# Remote-control boxing robot

## Who needs it and why
- Children from six upwards want to fight a friend across the living-room floor, each steering one robot.
- We sell each robot with its own handheld remote: 100,000 sets a year.

## What it must do
- Drive at 0.4 m/s or more on a level, hard floor, and turn on the spot.
- Stop from full speed within 1 s without falling over.
- Throw a left or a right punch on command. It lands within 0.4 s on the head of an equal robot that it faces.
- Press with no more than 3 N at the glove when a punch is blocked.
- Count blows on head and chest, and show on the robot how the fight stands.
- Obey its remote from 3 m away, without a cord.

## Size and mass
- Robot at rest: at most 260 mm wide, 130 mm deep and 220 mm high.
- Remote: at most 120 mm wide and 110 mm long, for small hands.
- Robot, remote and cells together: at most 650 g.

## Power
- The robot runs on 4.5 V from household cells to IEC 60086, for at least an hour of steady fighting. AA cells are up to 14.5 x 50.5 mm, AAA cells up to 10.5 x 44.5 mm.
- The remote has its own cells.

## Safety and environment
- Dry indoor use.
- EN 71-1 and IEC 62115. Cells can be reached only with a tool, and the screws stay with their doors.
- It survives drops from 850 mm on to a hard floor.

## Cost and assembly
- Factory cost of at most 14 US dollars a set, without cells.
- Our toy lines assemble it with hand tools and simple presses. Nothing may need adjusting at the bench.

---

## What a fight loads

I budget 520 g for the set with cells: about 430 g for the robot and 90 g for the remote. To pick up speed at 1 m/s² the robot needs 0.43 N, plus some 0.2 N of rolling drag. On wheels of 27 mm radius that is 0.63 N x 27 mm / 2, or about 9 mN m a wheel. Driving is easy; the punch and staying upright are harder.

## One motor for both fists

A motor in each shoulder would make four motors with the two for driving, and a fourth gear train and motor bridge. The cost aim rules that out. Instead one motor twists the whole trunk by 75 degrees each way, and the twist itself lifts the leading arm.

A crank of 14 mm throw stands still on the waist's spindle. Its pin runs in a slot of a sliding pusher in the trunk. Over the first 52 degrees the pusher moves 10 mm and tips a lever on the leading arm, which rises 73 degrees. Beyond that the slot lies as an arc about the spindle, so the arm stays up while the trunk carries it round as a hook. The other arm hangs on a pad.

At the end the glove's centre is about 118 mm from the waist's axis, 169 mm above the floor and 31 mm off the centre line. The opponent's head is 54 mm wide and the glove's radius is 22 mm, so they overlap by 27 + 22 - 31 = 18 mm.

## The same gear unit three times

The arm's weight asks about 20 mN m at the shoulder when level. At the waist that becomes, by the steepest ratio of the lift, 20 x 1.9 = 38 mN m, and the centring springs add up to 1.4 N x 14 mm = 20 mN m: 58 in all.

A size 130 motor gives 2.6 mN m at the current that the cells and fuses let through. Two stages of 8:36 give 2.6 x 20.25 x 0.81 = 43 mN m, which is too little. Three stages (8:32, 8:35, 8:36) make 78.75:1 and give 2.6 x 78.75 x 0.73 = 149 mN m. The running torque is 40 mN m, so the punch overloads the motor, but only for a fraction of a second.

The same ratio suits the wheels. At 13,000 rpm, the motor's free speed on 3.7 V, they turn at 165 rpm, or 0.47 m/s. One motor, case and set of gears therefore serves all three axes.

The last mesh carries 149 mN m / 9 mm = 17 N on teeth 4.3 mm wide. With module 0.5 and a form factor of 0.25 that is about 31 MPa. The second cluster and output gear are glass-filled nylon, because they also take the rotor's shock when a punch ends. The size of that shock and the teeth's fatigue are still to be worked out. The faster gears are acetal.

## Where the third motor goes

The two wheel motors lie end to end in the base with 3.4 mm between their rear bosses, and the cells reach in from behind almost to the axle. A third motor with its gear case doesn't fit there, so the waist's motor sits in the trunk and walks round a gear on the fixed spindle.

That spindle shouldn't carry the trunk. A hollow acetal post of 22 mm carries a ring on the trunk, under a screwed cap, so pushes and pulls go into the post. Six leads rise through it and take the twist in a loose loop.

## Staying on its feet

Two wheels and a tail roller let the robot turn on the spot with two motors. Legs would need more drives.

An hour of fighting sizes the cells. The wheels take 0.4 A and a punch each second, out and back, 0.8 A x 0.4 s: about 0.7 A on average. AA cells give roughly 1.2 Ah at that drain, or over an hour and a half; AAA cells give about 0.5 Ah and fall short.

Three AA cells lie lengthwise in the tail, as ballast. I estimate the centre of mass at 12 mm behind the axle and 70 mm up, so the tail lifts at 9.8 x 12/70 = 1.7 m/s². With the cells in the trunk that falls to about 1.0, which leaves no margin over the controller's ramp of 1 m/s². A sintered steel weight of about 40 g on the cell bay helps too: without it the limit is about 1.3. It is a flat prism, so it can be pressed to shape.

## Arms that give, a chest that counts

Each arm is two pinned links inside ABS half shells. The elbow opens outward by up to 45 degrees when a glove catches, and a spring of 1 to 5.1 N closes it. The upper link is acetal; the lower link and the pusher are nylon, because both slide on acetal.

The chest plate stands on two springs of 0.28 N before a switch of 0.35 N, so it trips at about 1 N. It moves 1.6 mm before its posts meet a bridge, which keeps the blow off the switch. A vibration switch in the head counts the other blows, and coloured lamps behind the eyes show the state of the fight.

## Shells that leave simple moulds

At 100,000 sets a year, injection moulding pays for its tools. Base, trunk and head are ABS, split in the upright plane through the wheel axle or shoulders, with walls of 1.5 mm and one degree of draft. Screws enter from behind and form their own threads. Shafts are headed and knurled, contacts stamped and springs coiled. Motors, switches, plugs, gear and shoulder pins and screws are bought.

## The remote and the wiring

The cost aim also picks infrared over radio: two lamps in the remote, and a receiver under a milky crest on the head (so far the model has only its holes in the eye board). One stick drives, one turns, and each upper corner has a punch trigger. AAA cells keep the case 28 mm thick without the sticks and their collars.

A 1.6 A resettable fuse sits on the first cell contact, ahead of the leads. The main board has a fused bridge for each motor. Its five plugs all differ, so none can go in the wrong socket.

## Order of assembly and service

The wheel drives and the waist are built aside. A peg through the crank into the punch deck sets its angle as it is pressed on, so nobody adjusts it. Drives and waist go into the base's front, and the back closes it with the tail already on. The trunk's back follows with the main board already plugged in, then arms, head and trunk front. Four screws reopen the trunk. Each battery door has two captive M2 screws in brass inserts.

## Check against the brief

- **Speed:** met on paper with fresh cells, about 0.45 m/s on the level against 0.4; on half-used cells to be tested. Two driven wheels turn it on the spot.
- **Stopping:** about 0.5 s at 1 m/s²; to be tested, as the firmware isn't written.
- **Punch:** it reaches the head. I estimate 0.2 s, and 0.3 s on half-used cells; to be tested.
- **Blocked glove:** the hook pushes steadily with 149 mN m / 118 mm = 1.3 N. A glove held down near the end of its lift is pressed harder, because the bend in the pusher's slot adds leverage there. At 50 degrees of twist the pusher gains only 2.4 mm per radian; with 8 mm at the lever and 82 mm from shoulder to glove that makes 149 / 2.4 x 8 / 82 = 6 N without friction, so the limit of 3 N is missed. Before release each upper link's lever must give way on a spring through the whole lift, at a torque under 3 N x 50 mm = 150 mN m, because a child's hand can block the glove at its cuff, where a push square to it has only about 50 mm of leverage. The model still lacks this sprung lever. The spring's room in the shoulder is still to be checked, and the quick lift with it is to be tested.
- **Counting and display:** the switches and lamps are there; to be tested with firmware. A full hook passes above the chest plate, which counts only lower contact. We must ask the buyer whether that will do; if not, the punch needs a lower path.
- **Range of 3 m:** to be tested. On one code both robots would obey either remote, so the boards of each remote and its robot come programmed as a pair with one of 4,096 codes. The codes are given out in turn: neighbouring sets always differ, and two sets picked at random match about once in 4,096 times. Two remotes that send at once still garble each other, whatever their codes, so each must repeat short messages with pauses of random length; to be tested with both in use.
- **Robot's size:** met, about 228 mm wide, just under 100 deep and 188 high, within 260, 130 and 220.
- **Remote's size:** met, 104 x 98 mm, within 120 x 110.
- **Mass:** 520 g by budget. A first sum of the pieces comes nearer to 590 g, still under 650; to be weighed.
- **Supply and an hour's play:** 4.5 V is met by 3 x 1.5 V; the running time is to be tested.
- **Safety standards:** the doors need a screwdriver and keep their screws, as IEC 62115 asks; the rest is to be tested.
- **Dry indoor use:** met for the nylon pusher: its 44 mm swell by about 0.7%, or 0.3 mm, and its guide leaves 0.8.
- **Drops:** to be tested. The upper link has no overload release, and a sprung lever won't relieve a blow along the shoulder pin, so a fall on the glove is the worst case. The link's stress in that fall must be worked out first; if it is too high, the link needs a thicker section or a release.
- **Cost:** not costed; a priced parts list must show the 14 dollars before release. The shared gear unit, the single punch motor and infrared serve it.
- **Assembly:** met. Screwdrivers, presses, glue, soldering irons and a hot tool for pegs and inserts do it. Nothing is adjusted, thanks to the crank's peg, moulded gear centres and unlike plugs.

Three weak spots remain. A hard push from behind topples the robot, as it has no skid in front; the base must get one. Less than 3 mm of clearance keeps it off rugs, which the instructions must say. And I estimate that the post's foot starts to yield at about 25 N on a trunk forced against its stop, so that foot, now 2.6 mm thick, must be made stronger.

design.py (build123d, millimetres) builds the pieces and their assembly, and ends with product, the parts list, where each made piece names the folder of its shop programs. Its other words: bodies: what moves as one, the first standing still; joins: how the copies of a body hold; joints: a tree, each at 0 in the pose drawn; stops: copies that meet at the end of a range; couples: gears, screws, belts and cables; followers: pushed along until they touch; rolls: how it runs on the floor; springs: their two ends; cables: drawn only; order: each copy with the way it comes from, and how far; show: about six seconds of the product at work; along: threaded on before the wire is fixed; beside: lies by the product; pushed: stays until it is moved on; yearly: how many are made in a year; spec: the ratings, loads, sizes and flows of such a product; drives: what moves each axis; tools: tool points with their payload. Part 1 of 4:

FILE: design.py
"""Boxing robot with its infrared remote.

The robot's own frame: x to its left, y to its back, z up, wheel axle over the origin.
It drives on two wheels and a tail roller. A third motor twists the trunk on the base. The first
part of the twist slides a pusher that throws the leading arm up; the rest carries it round as a hook
to the other robot's head. A shock switch in the head and a sprung chest plate count the blows.
"""

import functools
import math
from bisect import bisect
from itertools import accumulate

from build123d import *


# ---- pose: a right hook
LEAN = 5.5  # the body leans back on its tail
TWIST = 43
HEADING = -90

# ---- mouldings and fastenings
WALL = 1.5
DRAFT = 1
PAST = 1  # a half body is lofted this far past its parting and cut back
SMALL, SMALL_PILOT, SMALL_CLEAR, SMALL_BOSS = 2.2, 1.75, 2.5, 4.6  # thread-forming screws
LARGE, LARGE_PILOT, LARGE_CLEAR, LARGE_BOSS = 2.6, 2.1, 2.9, 5.2
WELL_D, WELL_BOSS, WELL_FLOOR, SPIGOT = 5.4, 8, 1.6, 1.5  # the wells that sink the shells' screws and centre their bosses
PIN_D, PIN_SEAT, PIN_RUN, GEAR_RUN, ELBOW_RUN = 2, 2.1, 2.25, 2.12, 2.15  # steel pins
AXLE_D, AXLE_RUN = 3, 3.15  # journals and their bearings
SEAT_D, END_D, GRIP = 3.2, 2.6, 0.03  # knurled seats; a knurl stands 0.2 over its seat, so the ends pass freely through bearings and gear
HINGE_PIN_L, ROLLER_PIN_L = 16, 12  # knurled at one end
CAPTIVE_D, CAPTIVE_L, CAPTIVE_WAIST_D, CAPTIVE_THREAD = 2, 8, 1.5, 2.8  # the doors' screws stay in their doors (IEC 62115)
CLIP_D, CLIP_T, INSERT_D, INSERT_L, INSERT_BOSS = 4, 0.4, 3, 3, 5.6  # their clips, DIN 6799, and brass inserts

# ---- gear unit, greased, the same for both wheels and the waist; z along its axle from the motor's face
MODULE = 0.5
SHIFT = 0.3
STAGES = (8, 32), (8, 35), (8, 36)
MESH_PLAY = 0.03  # the bores' play adds 0.15 under load
MOTOR_X = 13
FIRST_R = 11.9  # first pin from the axle
CASE_R, CASE_WALL, CASE_FLOOR, CASE_H = 21.7, 1.2, 1.6, 12.7
LUG_X, LUG_W = 23.8, 14  # two lugs of the floor that the base grips
SLEEVE_L, SLEEVE_PLAY = 14, 0.15
PLANES = (2.4, 4.4), (4.9, 7.5), (8, 12.4)  # the three meshes
GEAR_PIN_Z, GEAR_PIN_L, GEAR_PIN_BOSS = 1, 14, 4
COVER_T = 1.4
COVER_SCREW_R, COVER_SCREW_ANGLES = 16.5, (155, 335)
BEARING_TOP, BEARING_FOOT = 16.2, -2.5
THRUST_D, THRUST_Z, END_Z = 4.6, (11.7, 12.55), 16.5  # the shaft's collar, which the output gear is pressed against, and the step to its end
MOTOR_D, MOTOR_FLATS, MOTOR_L, MOTOR_CAP = 20.1, 15.1, 25, 5  # size 130
MOTOR_BOSS_D, MOTOR_BOSS_H, MOTOR_SHAFT_L, MOTOR_TAB_X, MOTOR_TAB_L = 6.1, 1.6, 9, 6.63, 3
MOTOR_REAR_D, MOTOR_REAR, MOTOR_STUB = 10, 2.3, 3.6  # the brush cap's boss and the shaft's end behind the can
CAPACITOR_Y, CAPACITOR_D = 7.6, 4.4  # across the motor's terminals

# ---- wheels; z along the axle from the robot's middle
WHEEL_R = 27
UNIT_X = 29  # motor faces
WHEEL_IN, WHEEL_OUT = 35.6, 52
RIM_R, RIM_WALL, RING_R = 23.8, 1.4, 17.6
WEB_Z, WEB_T = UNIT_X + END_Z, 1.5
HUB_D, HUB_END, AXLE_END = 6.2, 50.6, 49.7  # the axle bottoms in the hub
TYRE_STRETCH = 0.5  # its bore is moulded this much under the rim
TREAD_GROOVES = 40.2, 43.4, 46.6

# ---- base
DRUM_R, DRUM_Z = 29, 32
DRUM_END = (34.6, 2), (36.8, 27), (48.8, 62)  # x, z: the ends sweep out over the tyres
BASE_TOP = 63
DRUM = (0, 53), (14, 51.5), (22, 46), (28, 38.5), (32, 32.6), (36, 29.8), (42, DRUM_R), (54, DRUM_R)  # x, rise over its middle: it swells up to the waist
BULKHEAD_X = 31.5
BASE_SCREWS = (29, 54.5), (21.5, 10.5)  # x, z
TAIL_R, TAIL_SLOPE, TAIL_END, TAIL_BLEND = 23, 15, (0, 60.5, 28.5), 9

# ---- tail; z along it from its end face, y up
CAP_L, BAND_L, BAND_LIP = 13.3, 3.7, 1.3
DOOR_R, DOOR_TOP, DOOR_T = 19.8, -2, 1.8
TAIL_SCREW, DOOR_SCREW = (12.5, 11.5), (17.2, -3.4)  # the door's pair lies on the line of its springs' thrust
WEIGHT_T, WEIGHT_PLAY = 12.5, 0.35  # keeps the tail down on a slope of 10 degrees
TAIL_EAR_FACE, TAIL_EAR_T, TAIL_EAR_FOOT = -18.5, 1.8, 8.3  # two ears in the base that the cap is screwed to
CELL_PITCH, CELL_BORE, BAY_WALL, TOP_CELL_Y = 14.8, 14.9, 1.2, 5  # three AA cells of IEC 60086 LR6, 14.5 x 50.5 at most
AA_D, AA_L, AAA_D, AAA_L = 14.3, 50.3, 10.3, 44.3
RETURN_AT, RETURN_D = (14.6, 3.8), 8  # the contact that takes the door's current
CONTACT_T, CONTACT_W, TERMINAL_D, TAG_W, TAG_L, TAG_X = 0.4, 6, 7, 2.4, 5, 4.6
STAKE_D, STAKE_HEAD, STAKE_H, STAKE_X = 1.3, 2.2, 0.6, 2.2
CELL_SPRING_D, CELL_SPRING_WIRE, CELL_SPRING_L = 3.7, 0.4, 4
ROLLER_R, ROLLER_W, ROLLER_Z = 5.5, 4, -5.4
FUSE_W, FUSE_L, FUSE_T, FUSE_PITCH, FUSE_LEG, FUSE_WIRE = 8.9, 13, 3, 5.1, 4, 0.5  # on the first terminal's tag

# ---- waist
POST_FOOT, POST_FOOT_T, POST_EAR_X, POST_EAR_W = 58.7, 2.6, 22.5, 18.6
POST_NECK_R, POST_R, POST_TOP = 13, 11, 71
POST_RIB_X, POST_RIB_H = 20, 4.4
POST_CAP_R, POST_CAP_T, POST_CAP_SKIRT, POST_SCREWS = 14.3, 2, 3, ((0, 7.4), (0, -7.4))
RING_SKID_R, RING_SKID_H = 20.5, 0.3  # lands on the base when the trunk is forced over
RING_FOOT, RING_TOP, RING_LIP = 63.6, 74, 2.2
RING_BULGE = 67
RING_BEAD = (RING_FOOT, 31.4, 23.4, 3.5), (64.8, 33.3, 25.3, 3.5), (RING_BULGE, 34.3, 26.3, 3.5), (69.2, 33.6, 25.6, 3.5), (70.8, 32, 24, 3.5)  # z, half width, half depth, fullness
RING_CROWN = (69.8, 32.1, 24.1, 3.5), (71.4, 33.7, 25.7, 3.5), (RING_TOP, 34.4, 26.7, 3.6)
RING_EYE_R, RING_EYE_HOLE, RING_EYE_T = 4.2, 5, 2  # two eyes on the ring, which the trunk's lower screws pass through
SWING = 75  # the trunk's twist each way
STOP_ANGLE, STOP_H = 20, 2.4  # the post's lug, which ends the twist

# ---- punch drive
PUNCH_UNIT_Z = 102.6
SPINDLE_FOOT = 60.5  # it bottoms in the post
CRANK_R, CRANK_W, CRANK_T, CRANK_PIN_D, TIMING_D = 14, 8, 3, 5, 2
STROKE, SLOT_PLAY, KNEE_R = 10, 0.1, 2  # the pusher's travel each way, and its slot for the crank's pin
PUSHER_Z, PUSHER_T, PUSHER_W, WING_X, WING_FRONT, WING_BACK = 124, 3, 6, 17.2, -19.5, 24.5
PUSHER_SPARE = 0.6  # between the pusher's stroke and the deck's wall
PUSHER_SWELL = 0.4  # off the pusher's back edge: room for the nylon to swell in its guide
CENTRE_Y, CENTRE_RAMP, CENTRE_GROOVE, CENTRE_PRESS = 6, (-1.9, 1.1), 1.4, 1.2  # a ramp on the pusher works the centre switch as the trunk passes the middle
CENTRING_Y, CENTRING_LUG, CENTRING_D, CENTRING_WIRE, CENTRING_COILS, CENTRING_FREE = 18.8, 4, 6.5, 0.4, 17, 36
SHOE_T, SHOE_L = 1.5, 4
SLIDE_PLAY, DECK_WALL, DECK_EAR_X, DECK_EAR_Y, DECK_RIB_X = 0.2, 1.3, 33, 16, 30.3

# ---- trunk
TRUNK = [(RING_TOP - 1, 34.4, 26.6, 3.6), (84, 37.2, 31, 3.8), (104, 40, 35.5, 4), (124, 41, 37, 4), (134, 40.5, 36.2, 4), (139.5, 38, 33.6, 4), (142.2, 32, 29, 4), (143.8, 21, 21, 4)]
TRUNK_TOP = 143.2
COLLAR_Z, COLLAR_R, COLLAR_END, COLLAR_SLANT = 128, 13.3, 50, 6
COLLAR_BLEND, COLLAR_LIP_R = 3, 0.8
COLLAR = (31, 124, 19.5, 17.6), (37, 126.4, 16, 15.1), (43, 127.8, 13.8, 13.6), (49, COLLAR_Z, COLLAR_R, COLLAR_R), (55, COLLAR_Z, 13.1, 13.1)  # x, z, half depth, half height
SHOULDER_X, SHOULDER_Z = 42, 131
SHOULDER_PIN_D, SHOULDER_PIN_L, SHOULDER_BOSS = 3, 20, 6.4
COLLAR_SLOT = (40.6, 4.3), (45.5, 4.5), (48.5, 6.6), (56, 8)  # x, half width: the raised arm swings into it
HIGH_SCREW, HIGH_JOINT, HIGH_FLOOR = (35.2, 129.4), -3.6, 7.2
REST_PAD = 4, 7.2  # a pad on that screw's boss, from and to along the lever: the hanging arm rests on it
STUDS = (30.3, 135), (30, 82)
STUD_D, STUD_PEG = 5.6, 2.4
CHEST_Z, CHEST_W, CHEST_R, CHEST_RAISE, CHEST_GAP, CHEST_FLANGE = 107, 53, 13, 0.7, 0.3, 1.6
CHEST_TRAVEL, CHEST_PLAY, CHEST_POST_X, CHEST_PIN_D, CHEST_SEAT = 1.6, 0.1, 20, 2.3, -32.6
CHEST_SPRING_D, CHEST_SPRING_WIRE = 5, 0.3
BRIDGE_Y, BRIDGE_SIZE, BRIDGE_RIB, CHEST_SCREW_X = -24.2, (66.4, 10.6), (1.3, 4), 30.6  # the channel that stops the chest plate
BOARD_T = 1.2
SWITCH_BOARD_SIZE, SWITCH_SCREW_X, SWITCH_PEG_D, SWITCH_LEADS = (31, 7.5), 13, 1.5, ((-9.3, -1.2), (-6.3, -1.2))  # one behind the chest plate, one over the pusher
MAIN_BOARD_X, MAIN_BOARD_Y, MAIN_BOARD_Z, MAIN_BOARD_SIZE, MAIN_SCREW = 1.25, 24.2, 96.5, (48.5, 33), (19, 108.5)
POWER_Z = 85.5  # the slide switch in the back
MAIN_PLUGS = {"cells": (-18.5, 91, 2, "XH"), "wheels": (-9.8, 84, 4, "PH"), "punch": (-7.3, 91, 5, "PH"), "chest": (-19, 84, 2, "PH"), "head": (-13, 98, 8, "PH")}  # x, z, ways, series; no two alike

# ---- head
HEAD_FOOT = 145.4
HEAD = [(HEAD_FOOT - 1, 23.4, 24.4, 4.5), (149, 25.5, 26.5, 4.5), (165, 27, 27.6, 4.5), (176, 26.8, 27.2, 4.5), (180.5, 24.8, 25.2, 4.2), (183.8, 18, 18.6, 3.2), (186, 3.5, 3.5, 2.5)]
NECK_RING = 48, 50, 11  # width, depth, corner
NECK_W, NECK_D, NECK_FLANGE, NECK_PEG_X = 18, 7, 2.5, 17.5
EYE_X, EYE_Z, EYE_R, EYE_FACE, EYE_RIM_T, EYE_BORE_R = 14.1, 164.6, 7.2, -30, 1.3, 5.9
EAR_Z, EAR_DISC_R, EAR_SEAT, EAR_OUT, ROD_X, ROD_D, ROD_TOP = 163.1, 11.3, 28.2, 35.8, 30.3, 3.4, 188.5
EYE_BLEND, EAR_BLEND = 1.2, 1
EAR_TAB_W, EAR_TAB_T = 11, 1.8
CREST_Y, CREST_L, CREST_W, CREST_H = 6, 35, 11, 1.9
HEAD_SCREW, HEAD_JOINT = (12, 153.5), -7
EYE_BOARD_Y, EYE_BOARD_Z, EYE_BOARD_SIZE, EYE_SCREW = -15.5, 168, (42, 20), (6, 161.5)
EYE_PLUG, RECEIVER_AT = (-11, 174, 8, "PH"), (5, 171.5)  # x, z, ways, series; x, z
SHOCK_Z, SHOCK_D, SHOCK_L = 160.3, 4.5, 12  # the shock switch stands upright on the eye board, its leads at that height

# ---- arm; x outward and z up from the shoulder pin, hanging
LINK_W, LINK_HUB_R, LINK_WEB = 10, 3.9, 2.6
LINK_NECK, LINK_NECK_W = (1.8, 4.6), 8  # above and below the pin; across
NECK_CORE, NECK_CORE_W = ((4.8, -1.5), (13, -2.2)), 1.4  # a groove in each side keeps its walls thin
SPINE_T, SPINE_W, FOREARM_RIB_W = 2.4, 13, 10  # ribs across the webs, which take a blow along the pins
FRAME_CORE = (-0.5, -1.6), (5.7, -1.2), (5.9, 3), (10.6, 6.6), (11.4, 14.2), (0, 11.8)  # a pocket down to the web, across and along the cap
LEVER_L, LEVER_W, LEVER_REST, SHOULDER_RANGE = 11, 4, 32, 90
BELLOWS_AT, BELLOWS_SLOPE, BELLOWS_PITCH, BELLOWS_R = (15.8, -0.9), 40, 2.5, (8.6, 10.4, 11.3, 11.5)
ARM_CAP_AT, ARM_CAP_SLOPE, ARM_CAP_L, ARM_CAP_RISE, ARM_CAP_R = (23.8, -7.8), 46, 18, 2.4, (19.1, 16.8)
FOREARM_R = 15.8
FOREARM = (43.1, -29.5, 60, 16.7), (46, -36.8, 73, 17.5), (47.4, -44.2, 85, 17.8)  # x, z, slope, radius
BAND_T, BAND_SINK = 3.2, 0.7
GLOVE = (0.8, 18.2), (6, 20.5), (13, 22.2), (21, 22.3), (30, 18.8), (36.6, 10.6), (39.2, 0)  # along it, radius
THUMB_AT, THUMB_SLOPE, THUMB_R, THUMB_L, THUMB_BLEND = (33, -59), 152, 5.1, 11, 1.2
BADGE_AT, BADGE_SLOPE, BADGE_W, BADGE_H, BADGE_R = (44.1, -32.3), 66, 23, 25, 6.5  # narrow enough to leave its mould
ARM_WALL, PEG_D, PEG_BOSS = 1.3, 4, 6.2
CAP_PEGS, FOREARM_PEGS, GLOVE_PEGS = ((7, 8.5), (-11.2, 8.5)), ((41.6, -28.2), (45.6, -38.8)), (8, 22)
ELBOW_OUT, ELBOW_EYE_R, ELBOW_W, ELBOW_GIVE = 11.5, 2.7, 7, 45  # the pin lies near the arm's outer side
ELBOW_SPRING_U, ELBOW_SPRING_S, ELBOW_SPRING_D, ELBOW_SPRING_WIRE = -5, (3.4, 17.4), 4.6, 0.4  # it pulls the elbow on to its stop; across and along the cap
HOOK_HOLE_D, HOOK_INSET, HOOK_LUG_W, HOOK_LUG_L = 1.2, 0.15, 2.6, 1.7  # a lug with a hole on each link for its hooks

# ---- remote; x to the right, y to its stub, z out of its face
REMOTE_AT = 176, 15
REMOTE_W, REMOTE_H, REMOTE_R, REMOTE_FACE, REMOTE_BACK, REMOTE_EDGE = 104, 80, 22, 13, -15, 8.5
STUB_W, STUB_TIP, STUB_L, STUB_T = 18.5, 12.5, 18, 5.5
PILOT_Y, PILOT_L, PILOT_W = 50.5, 12, 1.4
STICK_X, STICK_Y, STICK_COLLAR_D, STICK_COLLAR_H, STICK_CAP_D, STICK_CAP_Z = 24, 15.7, 23, 2.4, 20, (17.7, 21.6)
STICK_PIVOT, STICK_FOOT, STICK_ARM, STICK_TILT, TRUNNION_D, CRADLE_Y, STEM, STEM_TOP = 7.2, 5.75, 8.5, 8, 2.8, 6.4, 3.6, 19.2
STICK_SPARE, TRIGGER_SPARE = 2.5, 0.6  # what the stops allow past the switching point, so that every switch closes first; in degrees and in mm
STICK_BAR = 11, 2.6  # sunk in the cap, along the way that it rocks
STICK_SPRING_D, STICK_SPRING_WIRE = 7.5, 0.5
BUTTON_Y, BUTTON_D, BUTTON_PLAY = -18, 7, 0.4
TRIGGER_W, TRIGGER_H, TRIGGER_OUT, TRIGGER_STEM = 20, 8.4, 1.3, 14.5
LAMP_X, LAMP_Y = 15, 34
REMOTE_BOARD_TOP = -0.25
REMOTE_SCREWS = (41, 2), (-41, 2), (40, -21), (-40, -21), (0, 22)
BAY_Y, BAY_Z, AAA_PITCH, DOOR_SCREW_X, REMOTE_DOOR = -18, -8, 11, 30.6, (71, 27)  # two AAA cells of IEC 60086 LR03, 10.5 x 44.5 at most
DOOR_CUP_D, DOOR_CUP_H = 7, 1.9  # they sink the door's screws
SLOT_T = 1  # the slots that take the contacts

# ---- bought lamps, plugs and switches
POWER_WIRE, SIGNAL_WIRE = 1.2, 0.8  # 26 and 30 AWG
JST = {"PH": (2, 4.5, 8, 0.75), "XH": (2.5, 5.75, 9.8, 1)}  # pitch, width, height with the plug, hole
LED_PITCH, LEAD_HOLE = 2.54, 0.9
TACT_W, TACT_H, TACT_BODY, TACT_BUTTON, TACT_TRAVEL = 6, 5, 3.5, 3.5, 0.25
DETECTOR_BODY, DETECTOR_H, DETECTOR_PLUNGER, DETECTOR_TRAVEL, DETECTOR_FOOT_X = (5, 4, 4.5), 7, 2, 2, 2.9
SLIDE_L, SLIDE_W, SLIDE_H, SLIDE_LEVER, SLIDE_TRAVEL, SLIDE_PITCH = 8.5, 3.7, 3.5, 3, 2, 2.5

FRONT, BACK = -1, 1
UP = Align.CENTER, Align.CENTER, Align.MIN
DOWN = Align.CENTER, Align.CENTER, Align.MAX


def sin(degrees):
    return math.sin(math.radians(degrees))


def cos(degrees):
    return math.cos(math.radians(degrees))


def tan(degrees):
    return math.tan(math.radians(degrees))


def polar(r, degrees):
    return r * cos(degrees), r * sin(degrees)


def both(x, *rest):
    """A place and its mirror image across x = 0."""
    return (x, *rest), (-x, *rest)


def level(z):
    return Plane.XY.offset(z)


def facing(y):
    """The upright plane at y: its x and y are the robot's x and z."""
    return Plane.XZ.offset(-y)


def cone(tip, way, d, length, draft=0.8):
    """A boss or core pin: d across at its tip, widening along way."""
    if not draft:
        return Solid.make_cylinder(d / 2, length, Plane(tip, z_dir=way))
    return Solid.make_cone(d / 2, d / 2 + length * tan(draft), length, Plane(tip, z_dir=way))


def boss(at, d, tip, root, draft=0.8):
    """The same along y, at x, z."""
    return cone((at[0], tip, at[1]), (0, root - tip, 0), d, abs(root - tip), draft)


def post(at, d, tip, root, draft=0.8):
    """The same along z, at x, y."""
    return cone((*at, tip), (0, 0, root - tip), d, abs(root - tip), draft)


def pilot(mouth, way, d, depth):
    """A cored hole for a thread-forming screw, d across a little inside its mouth."""
    return Solid.make_cone(d / 2 + 0.03, d / 2 + 0.03 - depth * tan(0.6), depth, Plane(mouth, z_dir=way))


def tapered(planes, at, size, radius, grow):
    """A block between two planes, with rounded corners, larger by grow all round at the second."""
    wires = []
    for plane, more in zip(planes, (0, grow)):
        wire = Wire.make_rect(size[0] + 2 * more, size[1] + 2 * more)
        wires.append(plane * Pos(*at) * (wire.fillet_2d(radius + more, wire.vertices()) if radius else wire))
    return Solid.make_loft(wires, ruled=True)


def rib(at, size, tip, root, radius=0, draft=0.8):
    """A rib or pocket along y: size (x, z) at its tip, widening toward its root."""
    return tapered((facing(tip), facing(root)), at, size, radius, abs(root - tip) * tan(draft))


def cross(at, size, tip, root, thick=1.2):
    """Two ribs across each other."""
    return [rib(at, leaf, tip, root, draft=0.6) for leaf in ((size, thick), (thick, size))]


def block(at, size, tip, root, radius=0, draft=0.8):
    """The same along z."""
    return tapered((level(tip), level(root)), at, size, radius, abs(root - tip) * tan(draft))


def storey(z0, z1, side, start=0, deep=80):
    """All that lies between two heights on one side of the parting; floor and ceiling close in by the draft."""
    return rib((0, (z0 + z1) / 2), (160, z1 - z0), side * start, side * (start + deep), draft=-DRAFT)


def off_parting(edges):
    return [edge for edge in edges if abs((edge @ 0.5).Y) > 1]


def section(z, wide, deep, n, slope, side, past):
    """Half an outline at height z. n: 2 an ellipse, 4 a rounded square. It leans in from the parting by slope."""
    deep += past
    lean = min(slope * deep, 0.5 * wide)
    turns = [k * math.pi / 400 for k in range(401)]
    rise = [abs(math.sin(t)) ** (2 / n) if 0 < k < 400 else 0 for k, t in enumerate(turns)]
    fine = [Vector((wide - lean * r) * math.copysign(abs(math.cos(t)) ** (2 / n), math.cos(t)), side * (deep * r - past), z) for t, r in zip(turns, rise)]
    run = [0, *accumulate((b - a).length for a, b in zip(fine, fine[1:]))]
    spots = [(bisect(run, s := run[-1] * k / 12) - 1, s) for k in range(1, 12)]
    points = [fine[0], *(fine[i] + (fine[i + 1] - fine[i]) * ((s - run[i]) / (run[i + 1] - run[i])) for i, s in spots), fine[-1]]
    ways = [Vector(-lean, way * side * deep, 0).normalized() * (run[-1] / 12) for way in (1, -1)]
    return Edge.make_spline(points, ways, parameters=list(range(13)), scale=False)


def even(rows, count, measure=2):
    """Rows at even steps, on curves that pass through the given ones and never overshoot them."""
    steps = [math.dist(a[:measure], b[:measure]) for a, b in zip(rows, rows[1:])]
    rates = [[(v - u) / h for u, v in zip(a, b)] for a, b, h in zip(rows, rows[1:], steps)]
    slopes = [rates[0], *([2 * p * q / (p + q) if p * q > 0 else 0 for p, q in zip(a, b)] for a, b in zip(rates, rates[1:])), rates[-1]]
    out = []
    for i in range(count):
        s, k = i * sum(steps) / (count - 1), 0
        while k < len(steps) - 1 and s > steps[k]:
            s, k = s - steps[k], k + 1
        t, h = s / steps[k], steps[k]
        out.append([(1 + 2 * t) * (1 - t) ** 2 * a + t * (1 - t) ** 2 * h * p + t * t * (3 - 2 * t) * b + t * t * (t - 1) * h * q
                    for a, b, p, q in zip(rows[k], rows[k + 1], slopes[k], slopes[k + 1])])
    return out


def hull(rows, side, inset=0.0, count=18):
    """Half a smooth body through rows (z, half width, half depth, fullness), inset from its skin; side 0 gives the whole."""
    rows, wires = even(rows, count), []
    for k, (z, wide, deep, n) in enumerate(rows):
        a, b = rows[max(k - 1, 0)], rows[min(k + 1, count - 1)]
        way = Vector(b[0] - a[0], (b[1] + b[2] - a[1] - a[2]) / 2).normalized()
        size = z + inset * way.Y, wide - inset * way.X, deep - inset * way.X, n, tan(1.3) * min(1 / way.X, 6)
        if side:
            curve = section(*size, side, PAST)
            wires.append(Wire([curve, Edge.make_line(curve @ 1, curve @ 0)]))
        else:
            wires.append(Wire([section(*size, FRONT, 0), section(*size, BACK, 0)]))
    return Solid.make_loft(wires)


def skin_at(rows, x, z):
    """How far the skin of a hull lies from its parting at x, z."""
    _, wide, deep, n = min(even(rows, 200), key=lambda row: abs(row[0] - z))
    return deep * (1 - (abs(x) / (wide - deep * tan(1.3))) ** n) ** (1 / n)


def gear(teeth, module=MODULE, shift=0.0, backlash=0.06, addendum=1.0):
    """The face of a 20 degree involute spur gear, a tooth on +x."""
    pitch = module * teeth / 2
    base, tip, root = pitch * cos(20), pitch + module * (addendum + shift), pitch - module * (1.25 - shift)

    def flank(r):
        pressure = math.acos(min(base / r, 1))
        half = (math.pi / 2 + 2 * shift * tan(20) - backlash / module) / teeth + tan(20) - math.radians(20)
        return math.degrees(half - math.tan(pressure) + pressure)

    start, edges = max(base, root), []
    radii = start, (start + tip) / 2, tip
    for k in range(teeth):
        at, step = 360 * k / teeth, 360 / teeth
        for way in (-1, 1):
            edges.append(Edge.make_three_point_arc(*[polar(r, at + way * flank(r)) for r in radii]))
            if root < base:
                edges.append(Edge.make_line(*[polar(r, at + way * flank(base)) for r in (root, base)]))
        edges.append(Edge.make_line(polar(tip, at - flank(tip)), polar(tip, at + flank(tip))))
        edges.append(Edge.make_line(polar(root, at + flank(start)), polar(root, at + step - flank(start))))
    face = Face(Wire(edges))
    return face if face.normal_at().Z > 0 else -face


def lead_in(at, way, d, size=0.3):
    """The chamfer at the mouth of a bore that runs along way."""
    return Solid.make_cone(d / 2 + size, d / 2 - 0.1, size + 0.1, Plane(at, z_dir=way))


def coil(d, wire, length):
    """A coil spring as fitted."""
    with BuildPart() as spring:
        Cylinder(d / 2, length, align=UP)
        Cylinder(d / 2 - wire, length, align=UP, mode=Mode.SUBTRACT)
    return spring.part


# ================================================================ gear unit

def apex(a, b, opposite):
    """The angle between two sides of a triangle."""
    return math.degrees(math.acos((a * a + b * b - opposite * opposite) / (2 * a * b)))


CENTRES = [MODULE * sum(stage) / 2 + MESH_PLAY for stage in STAGES]
RATIO = math.prod(wheel / pinion for pinion, wheel in STAGES)
FIRST_ANGLE = apex(MOTOR_X, FIRST_R, CENTRES[0])
MOTOR_AT = MOTOR_X, 0
MOTOR_SEAT = Pos(*MOTOR_AT) * Rot(0, 0, 90)
FIRST_AT = polar(FIRST_R, FIRST_ANGLE)
SECOND_AT = polar(CENTRES[2], FIRST_ANGLE + apex(FIRST_R, CENTRES[2], CENTRES[1]))
COVER_SCREWS = [polar(COVER_SCREW_R, angle) for angle in COVER_SCREW_ANGLES]
COVER_TOP = CASE_H + COVER_T


def mesh_turns():
    """How pinion, clusters and output gear are turned so that their teeth lie in each other's gaps."""
    turns, shafts = [0], (MOTOR_AT, FIRST_AT, SECOND_AT, (0, 0))
    for (pinion, wheel), a, b in zip(STAGES, shafts, shafts[1:]):
        line = math.degrees(math.atan2(b[1] - a[1], b[0] - a[0]))
        turns.append(line + 180 + (180 + (line - turns[-1]) * pinion) / wheel)
    return turns


def motor_outline(more):
    """The can's section with its flats across y, larger by more all round."""
    with BuildSketch() as outline:
        Circle(MOTOR_D / 2 + more)
        Rectangle(2 * MOTOR_D, MOTOR_FLATS + 2 * more, mode=Mode.INTERSECT)
    return outline.sketch


def make_motor():
    with BuildPart() as motor:
        extrude(motor_outline(0), MOTOR_CAP - MOTOR_L)
        fillet(motor.faces().sort_by(Axis.Z)[-1].edges(), 0.9)
        extrude(Pos(0, 0, MOTOR_CAP - MOTOR_L) * motor_outline(-0.5), -MOTOR_CAP)  # brush cap
        Cylinder(MOTOR_BOSS_D / 2, MOTOR_BOSS_H, align=UP)
        Cylinder(PIN_D / 2 + 0.02, 2 * MOTOR_BOSS_H + 2, mode=Mode.SUBTRACT)
        with Locations((0, 0, -MOTOR_L)):
            Cylinder(MOTOR_REAR_D / 2, MOTOR_REAR, align=DOWN)
            Cylinder(PIN_D / 2, MOTOR_STUB, align=DOWN)  # the shaft's end, drawn with the can
            with Locations(*both(MOTOR_TAB_X, 0)):
                Box(0.4, 2, MOTOR_TAB_L, align=DOWN)  # terminals
    return motor.part


def make_motor_shaft():
    with BuildPart() as shaft:
        with Locations((0, 0, MOTOR_SHAFT_L)):
            Cylinder(PIN_D / 2, MOTOR_SHAFT_L + MOTOR_BOSS_H + 0.9, align=DOWN)
        chamfer(shaft.edges().group_by(Axis.Z)[-1], 0.2)
    return shaft.part


def make_capacitor():
    """A ceramic disc behind the motor, its leads spread to the terminals."""
    with BuildPart() as capacitor:
        with Locations((0, CAPACITOR_Y)):
            Cylinder(CAPACITOR_D / 2, 2)
        fillet(capacitor.edges().filter_by(GeomType.CIRCLE), 0.7)
        for x, y in both(MOTOR_TAB_X, 4):
            with BuildSketch():
                Polygon((x * 0.1, CAPACITOR_Y), (x, y), (x, 1), (x * 1.07, 1), (x * 1.07, y + 0.2), (x * 0.1, CAPACITOR_Y + 0.6), align=None)
            extrude(amount=0.25, both=True)
    return capacitor.part


def make_gear_case():
    with BuildPart() as case:
        Box(2 * LUG_X, LUG_W, CASE_FLOOR, align=UP)
        add(post((0, 0), 2 * CASE_R - 0.1, CASE_H, 0))
        add(post((0, 0), 2 * (CASE_R - CASE_WALL), CASE_FLOOR, CASE_H), mode=Mode.SUBTRACT)
        # the motor's sleeve
        extrude(MOTOR_SEAT * motor_outline(SLEEVE_PLAY + CASE_WALL + 0.15), CASE_FLOOR)
        extrude(MOTOR_SEAT * motor_outline(SLEEVE_PLAY + CASE_WALL + 0.15), -SLEEVE_L, taper=0.8)
        extrude(MOTOR_SEAT * Pos(0, 0, -SLEEVE_L) * motor_outline(SLEEVE_PLAY + 0.15), SLEEVE_L, taper=0.8, mode=Mode.SUBTRACT)
        add(post(MOTOR_AT, MOTOR_BOSS_D + 0.1, 0, CASE_FLOOR, 0), mode=Mode.SUBTRACT)
        # axle bearing
        add(post((0, 0), 5.6, BEARING_FOOT, 0))
        add([post((0, 0), AXLE_RUN, BEARING_FOOT, CASE_FLOOR, 0), lead_in((0, 0, CASE_FLOOR), (0, 0, -1), AXLE_RUN)], mode=Mode.SUBTRACT)
        # pin seats, which the clusters stand on
        for at, (foot, _) in zip((FIRST_AT, SECOND_AT), PLANES):
            add(post(at, GEAR_PIN_BOSS, foot - 0.1, CASE_FLOOR))
            add([post(at, PIN_SEAT - 0.05, GEAR_PIN_Z, foot), lead_in((*at, foot - 0.1), (0, 0, -1), PIN_SEAT)], mode=Mode.SUBTRACT)
        for at in COVER_SCREWS:
            add(post(at, SMALL_BOSS, CASE_H, CASE_FLOOR))
            add(pilot((*at, CASE_H), (0, 0, -1), SMALL_PILOT, CASE_H - CASE_FLOOR), mode=Mode.SUBTRACT)
    return case.part


def closing(outline):
    """A plate of that outline that closes a gear case: its spigot, the axle's outer bearing and the pins' upper seats."""
    with BuildPart() as cover:
        extrude(Pos(0, 0, CASE_H) * outline, COVER_T)
        with BuildSketch(level(CASE_H)):
            Circle(CASE_R - CASE_WALL - 0.05)
            Circle(CASE_R - 2 * CASE_WALL, mode=Mode.SUBTRACT)
        extrude(amount=-1.2)
        add(post((0, 0), 6.4, BEARING_TOP, COVER_TOP))
        add([post((0, 0), AXLE_RUN, CASE_H, BEARING_TOP, 0), lead_in((0, 0, CASE_H), (0, 0, 1), AXLE_RUN)], mode=Mode.SUBTRACT)
        add(post(FIRST_AT, GEAR_PIN_BOSS, PLANES[1][1] + 0.2, CASE_H))
        for at, mouth in ((FIRST_AT, PLANES[1][1] + 0.2), (SECOND_AT, CASE_H)):
            add(post(at, GEAR_PIN_BOSS, GEAR_PIN_Z + GEAR_PIN_L + 1.1, COVER_TOP))
            add([post(at, PIN_SEAT - 0.05, GEAR_PIN_Z + GEAR_PIN_L + 0.1, mouth), lead_in((*at, mouth), (0, 0, 1), PIN_SEAT)], mode=Mode.SUBTRACT)
        add([post(at, SMALL_CLEAR, CASE_H, COVER_TOP, 0) for at in COVER_SCREWS], mode=Mode.SUBTRACT)
    return cover.part


def make_gear_cover():
    with BuildSketch() as outline:
        Circle(CASE_R - 0.1)
    return closing(outline.sketch)


def make_pinion():
    foot, top = PLANES[0]
    with BuildPart() as pinion:
        extrude(Pos(0, 0, foot - 0.6) * gear(STAGES[0][0], shift=SHIFT, addendum=0.85), top - foot + 2)
        add(post((0, 0), PIN_D - 0.05, 0, MOTOR_SHAFT_L, 0), mode=Mode.SUBTRACT)  # grips the plain shaft with ten times the stall torque
    return pinion.part


def cluster(stage):
    """The wheel of one stage with the pinion of the next."""
    (foot, top), (_, end) = PLANES[stage:stage + 2]
    with BuildPart() as gears:
        extrude(Pos(0, 0, foot) * gear(STAGES[stage][1], shift=-SHIFT), top - foot)
        extrude(Pos(0, 0, top) * gear(STAGES[stage + 1][0], shift=SHIFT, addendum=0.9), end - top)
        add([post((0, 0), GEAR_RUN, foot, end, 0), lead_in((0, 0, foot), (0, 0, 1), GEAR_RUN)], mode=Mode.SUBTRACT)
    return gears.part


def make_first_cluster():
    return cluster(0)


def make_second_cluster():
    return cluster(1)


def make_output_gear():
    foot, top = PLANES[2]
    with BuildPart() as output:
        extrude(Pos(0, 0, foot) * gear(STAGES[2][1], shift=-SHIFT), top - foot - 0.1)
        with BuildSketch(level(top)):  # cored to a web
            Circle(6.3)
        extrude(amount=-2.4, mode=Mode.SUBTRACT)
        add(post((0, 0), 6.4, THRUST_Z[0], foot + 1))
        add([post((0, 0), SEAT_D - GRIP, foot, top, 0), lead_in((0, 0, THRUST_Z[0]), (0, 0, -1), SEAT_D - GRIP)], mode=Mode.SUBTRACT)
    return output.part


def rod(d, length, end):
    with BuildPart() as bar:
        Cylinder(d / 2, length, align=UP)
        chamfer(bar.edges().filter_by(GeomType.CIRCLE), end)
    return bar.part


def shaft_steps(foot, top):
    """Diameter, from and to: journal, the output gear's seat, collar, journal and end."""
    seat = PLANES[2][0]
    return (AXLE_D, foot, seat), (SEAT_D, seat, THRUST_Z[0]), (THRUST_D, *THRUST_Z), (AXLE_D, THRUST_Z[1], END_Z), (END_D, END_Z, top)


AXLE_STEPS = shaft_steps(BEARING_FOOT, AXLE_END - UNIT_X)
SPINDLE_STEPS = (END_D, SPINDLE_FOOT - PUNCH_UNIT_Z, POST_TOP - PUNCH_UNIT_Z), *shaft_steps(POST_TOP - PUNCH_UNIT_Z, END_Z + CRANK_T)


def shaft_section(steps, end=0.3):
    """Half the section of a stepped shaft, both ends chamfered."""
    (r0, foot), *corners, (r1, top) = [(d / 2, z) for d, *ends in steps for z in ends]
    return (0, foot), (r0 - end, foot), (r0, foot + end), *corners, (r1, top - end), (r1 - end, top), (0, top)


def stepped_shaft(steps):
    with BuildPart() as shaft:
        with BuildSketch(Plane.XZ):
            Polygon(*shaft_section(steps), align=None)
        revolve(axis=Axis.Z)
    return shaft.part


def make_axle():
    return stepped_shaft(AXLE_STEPS)  # knurled under gear and wheel


def make_spindle():
    return stepped_shaft(SPINDLE_STEPS)  # knurled in the post and under gear and crank


def make_hinge_pin():
    return rod(PIN_D, HINGE_PIN_L, 0.2)  # knurled at the end that goes in last


def make_roller_pin():
    return rod(PIN_D, ROLLER_PIN_L, 0.2)  # knurled at the end that goes in last


def make_pin(d, length):
    return rod(d, length, d / 10)


def make_screw(d, length):
    """A pan-head thread-forming screw with its cross recess."""
    head, high = {SMALL: (4.2, 1.8), LARGE: (4.9, 2.15)}[d]
    with BuildPart() as screw:
        with BuildSketch(Plane.XZ):
            with BuildLine():
                Polyline((0.33 * head, high), (0, high), (0, -length), (0.1 * d, -length), (d / 2, 0.8 * d - length), (d / 2, 0), (head / 2, 0), (head / 2, high / 2))
                TangentArc((head / 2, high / 2), (0.33 * head, high), tangent=(0, 1))
            make_face()
        revolve(axis=Axis.Z)
        with BuildSketch(level(high)):
            Rectangle(d, 0.25 * d)
            Rectangle(0.25 * d, d)
        extrude(amount=-0.6 * high, mode=Mode.SUBTRACT)
    return screw.part


def make_captive_screw():
    """A pan-head machine screw whose shank is waisted for a clip."""
    r, waist, high = CAPTIVE_D / 2, CAPTIVE_THREAD - CAPTIVE_L, 0.8 * CAPTIVE_D
    with BuildPart() as screw:
        with BuildSketch(Plane.XZ):
            with BuildLine():
                Polyline((1.3 * r, high), (0, high), (0, -CAPTIVE_L), (r - 0.2, -CAPTIVE_L), (r, 0.2 - CAPTIVE_L), (r, waist), (CAPTIVE_WAIST_D / 2, waist), (CAPTIVE_WAIST_D / 2, 0), (2 * r, 0), (2 * r, high / 2))
                TangentArc((2 * r, high / 2), (1.3 * r, high), tangent=(0, 1))
            make_face()
        revolve(axis=Axis.Z)
        with BuildSketch(level(high)):
            Rectangle(CAPTIVE_D, r / 2)
            Rectangle(r / 2, CAPTIVE_D)
        extrude(amount=-0.6 * high, mode=Mode.SUBTRACT)
    return screw.part


def make_clip():
    with BuildPart() as clip:
        with BuildSketch():
            Circle(CLIP_D / 2)
            Circle(CAPTIVE_WAIST_D / 2, mode=Mode.SUBTRACT)
            Rectangle(CLIP_D, 0.85 * CAPTIVE_WAIST_D, align=(Align.MIN, Align.CENTER), mode=Mode.SUBTRACT)
        extrude(amount=CLIP_T)
    return clip.part


def make_insert():
    with BuildPart() as insert:
        Cylinder(INSERT_D / 2, INSERT_L, align=DOWN)
        Hole(CAPTIVE_D / 2)
    return insert.part


def captive_seat(place, door):
    """The holes under a door of that thickness, about its screw: for the clip, for the thread to draw back in, for the insert and the tip."""
    return [place * post((0, 0), d, -deep, 0.1 - door, 0) for d, deep in ((CLIP_D + 0.3, door + CLIP_T + 0.2), (INSERT_D + 0.2, CAPTIVE_L - INSERT_L), (INSERT_D, CAPTIVE_L), (CAPTIVE_D + 0.3, CAPTIVE_L + 0.6))]


# ================================================================ wheels

def make_wheel():
    inner, ring, cup, bore = RIM_R - RIM_WALL, WHEEL_OUT - 0.2, RING_R + 0.1, (END_D - GRIP) / 2
    with BuildPart() as wheel:
        with BuildSketch(Plane.XZ) as profile:
            Polygon((inner + 0.1, WHEEL_IN), (RIM_R + 1, WHEEL_IN), (RIM_R + 1, WHEEL_IN + 1.2), (RIM_R + 0.05, WHEEL_IN + 1.2), (RIM_R - 0.1, ring),  # tyre seat
                    (cup, WHEEL_OUT), (cup - 0.1, WEB_Z + WEB_T), (HUB_D / 2 + 0.05, WEB_Z + WEB_T), (HUB_D / 2, HUB_END), (0, HUB_END),  # white ring, web, hub
                    (0, AXLE_END), (bore, AXLE_END), (bore, WEB_Z + 0.3), (bore + 0.3, WEB_Z), (cup + 1.3, WEB_Z), (cup + 1.45, ring - WALL), (inner - 0.1, ring - WALL), align=None)
            fillet([v for v in profile.vertices() if v.Y > ring - 0.1], 0.6)
        revolve(axis=Axis.Z)
    return wheel.part


def make_tyre():
    start, end = WHEEL_IN + 1.2, WHEEL_OUT - 0.6
    with BuildPart() as tyre:
        with BuildSketch(Plane.XZ):
            with BuildLine():
                Polyline((RIM_R + 1.4, start), (RIM_R + 0.05 - TYRE_STRETCH, start), (RIM_R - 0.1 - TYRE_STRETCH, end), (RIM_R + 0.9, end))
                TangentArc((WHEEL_R, TREAD_GROOVES[2] + 0.9), (RIM_R + 0.9, end), tangent=(0, 1))
                Line((WHEEL_R, TREAD_GROOVES[2] + 0.9), (WHEEL_R, TREAD_GROOVES[0] + 1.5))
                TangentArc((WHEEL_R, TREAD_GROOVES[0] + 1.5), (RIM_R + 1.4, start), tangent=(0, -1))
            make_face()
            with Locations(*[(WHEEL_R + 0.1, z) for z in TREAD_GROOVES]):
                Circle(0.65, mode=Mode.SUBTRACT)
        revolve(axis=Axis.Z)
    return tyre.part


def make_hub_cap():
    """A dish with a swelling and a knob in a ring; its skirt stands on the wheel's web."""
    edge, foot, skin = RING_R - 0.05, WEB_Z + WEB_T, 1.2
    dish = [(edge - 1.5, WHEEL_OUT - 0.5), (13.6, WHEEL_OUT - 2.5), (10.6, WHEEL_OUT - 2.7), (7.6, WHEEL_OUT - 1.3), (4.6, WHEEL_OUT - 0.8)]
    with BuildPart() as cap:
        with BuildSketch(Plane.XZ):
            with BuildLine():
                Spline(*dish)
                Polyline(dish[-1], (4.2, WHEEL_OUT + 0.3), (3.2, WHEEL_OUT + 0.3), (3, WHEEL_OUT - 0.1), (2.4, WHEEL_OUT - 0.1), (2.2, WHEEL_OUT + 0.7))
                TangentArc((0, WHEEL_OUT + 1.1), (2.2, WHEEL_OUT + 0.7), tangent=(1, 0))
                under = [(edge - skin - 0.1, WHEEL_OUT - 2), *[(r, z - skin - 0.1) for r, z in dish[1:]]]
                Polyline((0, WHEEL_OUT + 1.1), (0, WHEEL_OUT - 0.6), (3, WHEEL_OUT - 1.3), under[-1])
                Spline(*under)
                Polyline(under[0], (edge - skin, foot), (edge, foot), (edge - 0.08, WHEEL_OUT - 0.5), dish[0])
            make_face()
        revolve(axis=Axis.Z)
    return cap.part


# ================================================================ base and tail

TAIL = Plane(TAIL_END, x_dir=(-1, 0, 0), z_dir=(0, cos(TAIL_SLOPE), -sin(TAIL_SLOPE)))
TAIL_ROOT = -CAP_L - BAND_L
DOOR_SEAT = DOOR_TOP - DOOR_T
BAY_FLOOR = DOOR_SEAT - AA_L - CELL_SPRING_L - 2 * CONTACT_T
RETURN_FLOOR = DOOR_SEAT - CELL_SPRING_L - 2 * CONTACT_T
CELLS = (0, TOP_CELL_Y), *both(CELL_PITCH / 2, TOP_CELL_Y - CELL_PITCH * cos(30))
WEIGHT_Z = TAIL_EAR_FACE - TAIL_EAR_T - WEIGHT_T
RED_LEAD = 10.8, 3.2
STANCE = Pos(0, 0, WHEEL_R) * Rot(-LEAN, 0, 0) * Pos(0, 0, -WHEEL_R)
ROLLER_Y = (ROLLER_R - (STANCE * TAIL.location * Pos(0, 0, ROLLER_Z)).position.Z) / cos(TAIL_SLOPE + LEAN)  # so that it meets the floor


def between(a, b):
    """The place and direction of a bridge from a to b."""
    return Pos((a[0] + b[0]) / 2, (a[1] + b[1]) / 2) * Rot(0, 0, math.degrees(math.atan2(b[1] - a[1], b[0] - a[0])))


FLOOR_BRIDGE = between(CELLS[1], CELLS[2])
DOOR_BRIDGES = between(CELLS[0], CELLS[2]), between(CELLS[1], RETURN_AT)
TERMINALS = Pos(*CELLS[0], BAY_FLOOR) * Rot(0, 0, 90), Pos(*RETURN_AT, RETURN_FLOOR) * Rot(0, 0, 180)
FUSE = TERMINALS[0] * Pos(TAG_X - CONTACT_T - (FUSE_PITCH + FUSE_WIRE) / 2, -TAG_W / 2, 1.2 - TAG_L)
DOOR_SCREWS = [Pos(*at, DOOR_TOP) for at in both(*DOOR_SCREW)]


@functools.cache
def drum(side, inset):
    """Half the drum with its swelling under the waist and, at the back, the root of the tail; its ends run long."""
    rows = even(DRUM, 19, 1)
    wires, r = [], DRUM_R - inset
    for k in range(1 - len(rows), len(rows)):
        x, rise = rows[abs(k)]
        a, b = rows[max(abs(k) - 1, 0)], rows[min(abs(k) + 1, len(rows) - 1)]
        rise -= inset * math.hypot(1, (b[1] - a[1]) / (b[0] - a[0]))
        points = [(math.copysign(x, k), side * ((r + PAST) * cos(turn) - PAST), DRUM_Z + (rise if turn > 0 else r) * sin(turn)) for turn in range(-90, 91, 15)]
        curve = Edge.make_spline(points, [(0, side * r * math.pi / 12, 0), (0, -side * r * math.pi / 12, 0)], parameters=list(range(13)), scale=False)
        wires.append(Wire([curve, Edge.make_line(curve @ 1, curve @ 0)]))
    with BuildPart() as body:
        add(Solid.make_loft(wires))
        if side == BACK:
            end = TAIL_ROOT + bool(inset) * (3 - inset)
            add(TAIL * post((0, 0), 2 * (TAIL_R - inset), end, -54, 0 if inset else 0.8))
            fillet(body.edges(Select.NEW), TAIL_BLEND - 2.4 * inset)
    return body.part


def drum_ends(side):
    """What is kept of the drum's length: the ends draw in by the draft."""
    wires = []
    for y in (0, side * 70):
        low, mid, high = [Vector(x - abs(y) * tan(DRAFT), y, z) for x, z in DRUM_END]
        other = [Vector(-p.X, p.Y, p.Z) for p in (low, mid, high)]
        up = Vector(0, 0, 30)
        wires.append(Wire([Edge.make_three_point_arc(low, mid, high), *Wire.make_polygon([high, high + up, other[2] + up, other[2]], close=False).edges(),
                           Edge.make_three_point_arc(*other[::-1]), Edge.make_line(other[0], low)]))
    return Solid.make_loft(wires, ruled=True)


def base_room(side, inset):
    return drum(side, inset) & storey(-5, BASE_TOP - inset, side, -2 * PAST * bool(inset))


def post_hole():
    return post((0, 0), 2 * POST_NECK_R + 0.2, BASE_TOP - WALL - 0.5, BASE_TOP + 2, 0)


def screw_boss(at, tip, root):
    return boss(at, LARGE_BOSS, tip, root, 0.6)


def well(at, floor, out=50):
    """The hole that sinks a screw whose head bears at y = floor, and the hole for its shank."""
    return [boss(at, WELL_D, floor, out), boss(at, LARGE_CLEAR, floor - WELL_FLOOR - 1, floor + 1, 0)]


def base_half(side):
    screws = [at for place in BASE_SCREWS for at in both(*place)]
    with BuildPart() as half:
        # bulkheads that take the gear units, with a socket for each lug
        for way in (-1, 1):
            add(rib((way * BULKHEAD_X, DRUM_Z), (1.2, 64), 0, side * 32, draft=0.6))
            add(rib((way * (UNIT_X + 0.9), WHEEL_R), (4.4, LUG_W + 2.8), side * (LUG_X - 1.4), side * 32))
        with Locations((0, 0, WHEEL_R)):
            Cylinder(CASE_R + 0.2, 70, rotation=(0, 90, 0), mode=Mode.SUBTRACT)
        add([rib(at, (CASE_FLOOR + 0.2, LUG_W + 0.2), side * 32, side * 20, draft=0.6) for at in both(UNIT_X + CASE_FLOOR / 2, WHEEL_R)], mode=Mode.SUBTRACT)
        # ribs that carry the waist post and keep it from turning
        for x in (-POST_RIB_X, POST_RIB_X):
            add(rib((x, POST_FOOT - POST_RIB_H / 2 - 0.1), (1.3, POST_RIB_H), 0, side * 32, draft=0.6))
            add(rib((x, POST_FOOT + 1.3), (1.3, 5.6), side * (POST_EAR_W / 2 + 0.1), side * 32, draft=0.6))
        if side == FRONT:
            # between the motors: a rib on their bosses holds them in their sleeves, and two leaves part their terminals
            add(rib((0, WHEEL_R), (2 * (UNIT_X - MOTOR_L - MOTOR_REAR) - 0.2, 1.2), -MOTOR_X - PIN_D / 2 - 0.6, -32, draft=0.6))
            add([rib((0, WHEEL_R + z), (0.95, 5), 2 - MOTOR_X, -32, draft=0.6) for z in (-MOTOR_TAB_X, MOTOR_TAB_X)])
        add([screw_boss(at, 0, -32) if side == FRONT else boss(at, WELL_BOSS, 0, 32) for at in screws])
        if side == BACK:
            with BuildSketch(TAIL.offset(TAIL_EAR_FACE)):  # ears for the tail cap's screws
                with Locations(*both(TAIL_SCREW[0] + 7, TAIL_EAR_FOOT + 7.6)):
                    RectangleRounded(20.4, 16, 2)
            extrude(amount=TAIL_EAR_T / cos(TAIL_SLOPE), dir=(0, -1, 0))
        add(base_room(side, WALL / 2), mode=Mode.INTERSECT)
        add(((drum(side, 0) & storey(-5, BASE_TOP, side)) & drum_ends(side)) - base_room(side, WALL))
        add(post_hole(), mode=Mode.SUBTRACT)
        for at in screws:
            if side == FRONT:
                add(boss(at, LARGE_BOSS - 0.4, SPIGOT, -1))
                add(pilot((at[0], SPIGOT, at[1]), (0, -1, 0), LARGE_PILOT, 16.5), mode=Mode.SUBTRACT)
            else:
                add([*well(at, SPIGOT + WELL_FLOOR), boss(at, LARGE_BOSS - 0.25, SPIGOT, -1)], mode=Mode.SUBTRACT)
        if side == BACK:
            holes = [TAIL.from_local_coords((*at, TAIL_EAR_FACE - TAIL_EAR_T / 2)) for at in both(*TAIL_SCREW)]
            add([boss((at.X, at.Z), SMALL_CLEAR + 0.3, at.Y - 2, at.Y + 2, 0) for at in holes], mode=Mode.SUBTRACT)
            add(TAIL * post((0, 0), 2 * (TAIL_R - WALL) + 0.1, TAIL_EAR_FACE, TAIL_ROOT + 1, TAIL_SLOPE + 1), mode=Mode.SUBTRACT)  # lead-in for the band
    return half.part


def make_base_front():
    return base_half(FRONT)

def make_base_back():
    return base_half(BACK)


def make_tail_band():
    lip = TAIL_R - WALL - 0.15
    with BuildPart() as band:
        with BuildSketch(Plane.XZ) as profile:
            Polygon((lip - 1.2, TAIL_ROOT - BAND_LIP), (lip, TAIL_ROOT - BAND_LIP), (lip, TAIL_ROOT), (TAIL_R + 0.1, TAIL_ROOT), (TAIL_R + 0.1, -CAP_L),
                    (lip, -CAP_L), (lip, BAND_LIP - CAP_L), (lip - 1.1, BAND_LIP - CAP_L), align=None)
            fillet([v for v in profile.vertices() if v.X > TAIL_R], 0.7)
        revolve(axis=Axis.Z)
    return band.part


def stakes(places, up, staked):
    """Pegs that hold contacts: headed over them with a hot tool, or as moulded."""
    extra = STAKE_H * (STAKE_HEAD / STAKE_D) ** 2
    pegs = [Solid.make_cylinder(STAKE_D / 2, CONTACT_T + (0 if staked else extra) + 0.2, Plane(at - Vector(0, 0, 0.2 * up), z_dir=(0, 0, up))) for at in places]
    heads = [Solid.make_cylinder(STAKE_HEAD / 2, STAKE_H, Plane(at + Vector(0, 0, up * CONTACT_T), z_dir=(0, 0, up))) for at in places]
    return pegs + heads * staked


def bridge_pegs(place, z):
    return [(Pos(0, 0, z) * place * Pos(x, 0)).position for x in (-STAKE_X, STAKE_X)]


def bay(more, foot, top):
    """Three bores side by side with the room between them, larger by more all round; they widen toward the door."""
    rooms = *[(at, CELL_BORE) for at in CELLS], ((0, TOP_CELL_Y - CELL_PITCH * cos(30) * 2 / 3), 12), ((0, CELLS[1][1]), CONTACT_W + 0.6)  # the last lets the floor's bridge pass
    return [post(at, d + 2 * more, foot, top, 0.55) for at, d in rooms]


def roller_slot():
    return block((0, ROLLER_Y), (ROLLER_W + 0.5, 2 * ROLLER_R + 0.7), ROLLER_Z - ROLLER_R - 0.4, 1, 1.6)


def roller_pin_hole():
    return cone((-TAIL_R / 2 - 1, ROLLER_Y, ROLLER_Z), (1, 0, 0), PIN_D - 0.05, TAIL_R + 2, 0)


def tail_cap(staked):
    under = DOOR_SEAT - 1.5
    with BuildPart() as cap:
        add(post((0, 0), 2 * TAIL_R - 0.4, 0, -CAP_L))
        fillet(cap.edges().group_by(Axis.Z)[-1], 1.8)
        add(post((0, 0), 2 * (TAIL_R - WALL) - 0.2, under, -CAP_L), mode=Mode.SUBTRACT)
        add(post((0, 0), 2 * DOOR_R + 0.3, DOOR_SEAT, 1), mode=Mode.SUBTRACT)
        add(bay(BAY_WALL, BAY_FLOOR - 1.4, under + 0.5))
        add(post(RETURN_AT, RETURN_D + 2 * BAY_WALL + 1, RETURN_FLOOR - 1.2, under + 0.5))
        add([post(at, SMALL_BOSS, TAIL_EAR_FACE, under + 0.5) for at in both(*TAIL_SCREW)])
        add([post(at, INSERT_BOSS, DOOR_TOP - CAPTIVE_L - 1.7, under + 0.5) for at in both(*DOOR_SCREW)])
        add(between((0, 0), RETURN_AT) * block((math.hypot(*RETURN_AT) / 2 + 5.2, 0), (2.2, 7.6), RETURN_FLOOR - 1.2, under + 0.5))  # ties its cup to the skirt
        # the roller's fork
        add(block((0, ROLLER_Y + 1.5), (ROLLER_W + 6, 6), ROLLER_Z - 2.6, under + 0.5))
        add([*bay(0, BAY_FLOOR, DOOR_SEAT + 0.1), post(RETURN_AT, RETURN_D + 1.6, RETURN_FLOOR, DOOR_SEAT + 0.1), roller_slot()], mode=Mode.SUBTRACT)
        add(DOOR_BRIDGES[1] * block((0, 0), (CELL_PITCH, CONTACT_W + 0.8), DOOR_SEAT - 1.2, DOOR_SEAT + 0.1), mode=Mode.SUBTRACT)  # room for the door's bridge
        add(roller_pin_hole(), mode=Mode.SUBTRACT)
        add([pilot((*at, TAIL_EAR_FACE), (0, 0, 1), SMALL_PILOT, under - TAIL_EAR_FACE) for at in both(*TAIL_SCREW)], mode=Mode.SUBTRACT)
        add([hole for place in DOOR_SCREWS for hole in captive_seat(place, DOOR_T)], mode=Mode.SUBTRACT)
        add([place * block((TAG_X - 0.55, 0), (1.35, TAG_W + 0.4), -2, 0.1) for place in TERMINALS], mode=Mode.SUBTRACT)
        add(stakes([*bridge_pegs(FLOOR_BRIDGE, BAY_FLOOR), *[place.position for place in TERMINALS]], 1, staked))
    return cap.part


def make_tail_cap():
    return tail_cap(True)


def make_tail_weight():
    """A saddle of sintered iron on the cell bay, clamped by the tail cap's screws."""
    with BuildPart() as weight:
        with BuildSketch(level(WEIGHT_Z)) as outline:
            Circle(TAIL_R - WALL - WEIGHT_PLAY)
            with Locations(CELLS[0]):
                Circle(CELL_BORE / 2 + BAY_WALL + 0.4 + WEIGHT_PLAY, mode=Mode.SUBTRACT)
            flank = (11.2, 5.6), (17.6, -5), (25, -5), (25, -25)  # clears the lower cells and the red lead
            Polygon(*[(-x, y) for x, y in flank], *flank[::-1], align=None, mode=Mode.SUBTRACT)
            fillet([v for v in outline.vertices() if v.Y < 6 and abs(v.X) < TAIL_R - WALL - WEIGHT_PLAY - 0.01], 0.8)
            with Locations(*both(*TAIL_SCREW)):
                Circle(SMALL_CLEAR / 2 + 0.05, mode=Mode.SUBTRACT)
        extrude(amount=WEIGHT_T)
    return weight.part


def battery_door(staked):
    with BuildPart() as door:
        with BuildSketch(level(DOOR_SEAT)):
            Circle(DOOR_R)
            with Locations((0, ROLLER_Y)):
                RectangleRounded(ROLLER_W + 1, 2 * ROLLER_R + 0.8, 1.6, mode=Mode.SUBTRACT)
            with Locations(*both(*DOOR_SCREW)):
                Circle(CAPTIVE_D / 2 + 0.1, mode=Mode.SUBTRACT)
        extrude(amount=DOOR_T)
        with BuildSketch(level(DOOR_TOP)):  # ribs to grip and to stiffen it
            with GridLocations(0, 5, 1, 3):
                SlotOverall(18, 1.2)
        extrude(amount=1.2)
        add(stakes([at for place in DOOR_BRIDGES for at in bridge_pegs(place, DOOR_SEAT)], -1, staked))
    return door.part


def make_battery_door():
    return battery_door(True)


def make_cell_bridge():
    with BuildPart() as bridge:
        with BuildSketch():
            SlotCenterToCenter(CELL_PITCH, CONTACT_W)
            with Locations(*both(STAKE_X, 0)):
                Circle(STAKE_D / 2 + 0.05, mode=Mode.SUBTRACT)
        extrude(amount=CONTACT_T)
    return bridge.part


def make_cell_terminal():
    """A disc for a spring, with a solder tag bent down."""
    with BuildPart() as terminal:
        with BuildSketch():
            Circle(TERMINAL_D / 2)
            Rectangle(TAG_X - 2 * CONTACT_T, TAG_W, align=(Align.MIN, Align.CENTER))
            Circle(STAKE_D / 2 + 0.05, mode=Mode.SUBTRACT)
        extrude(amount=CONTACT_T)
        with BuildSketch(Plane.XZ):
            with Locations((TAG_X - 2 * CONTACT_T, -CONTACT_T)):
                Circle(2 * CONTACT_T)
                Circle(CONTACT_T, mode=Mode.SUBTRACT)
                Rectangle(1, 1, align=(Align.MIN, Align.MIN), mode=Mode.INTERSECT)
            with Locations((TAG_X, -CONTACT_T)):
                Rectangle(CONTACT_T, TAG_L - CONTACT_T, align=(Align.MAX, Align.MAX))
        extrude(amount=TAG_W / 2, both=True)
    return terminal.part


def make_cell_spring():
    return coil(CELL_SPRING_D, CELL_SPRING_WIRE, CELL_SPRING_L)
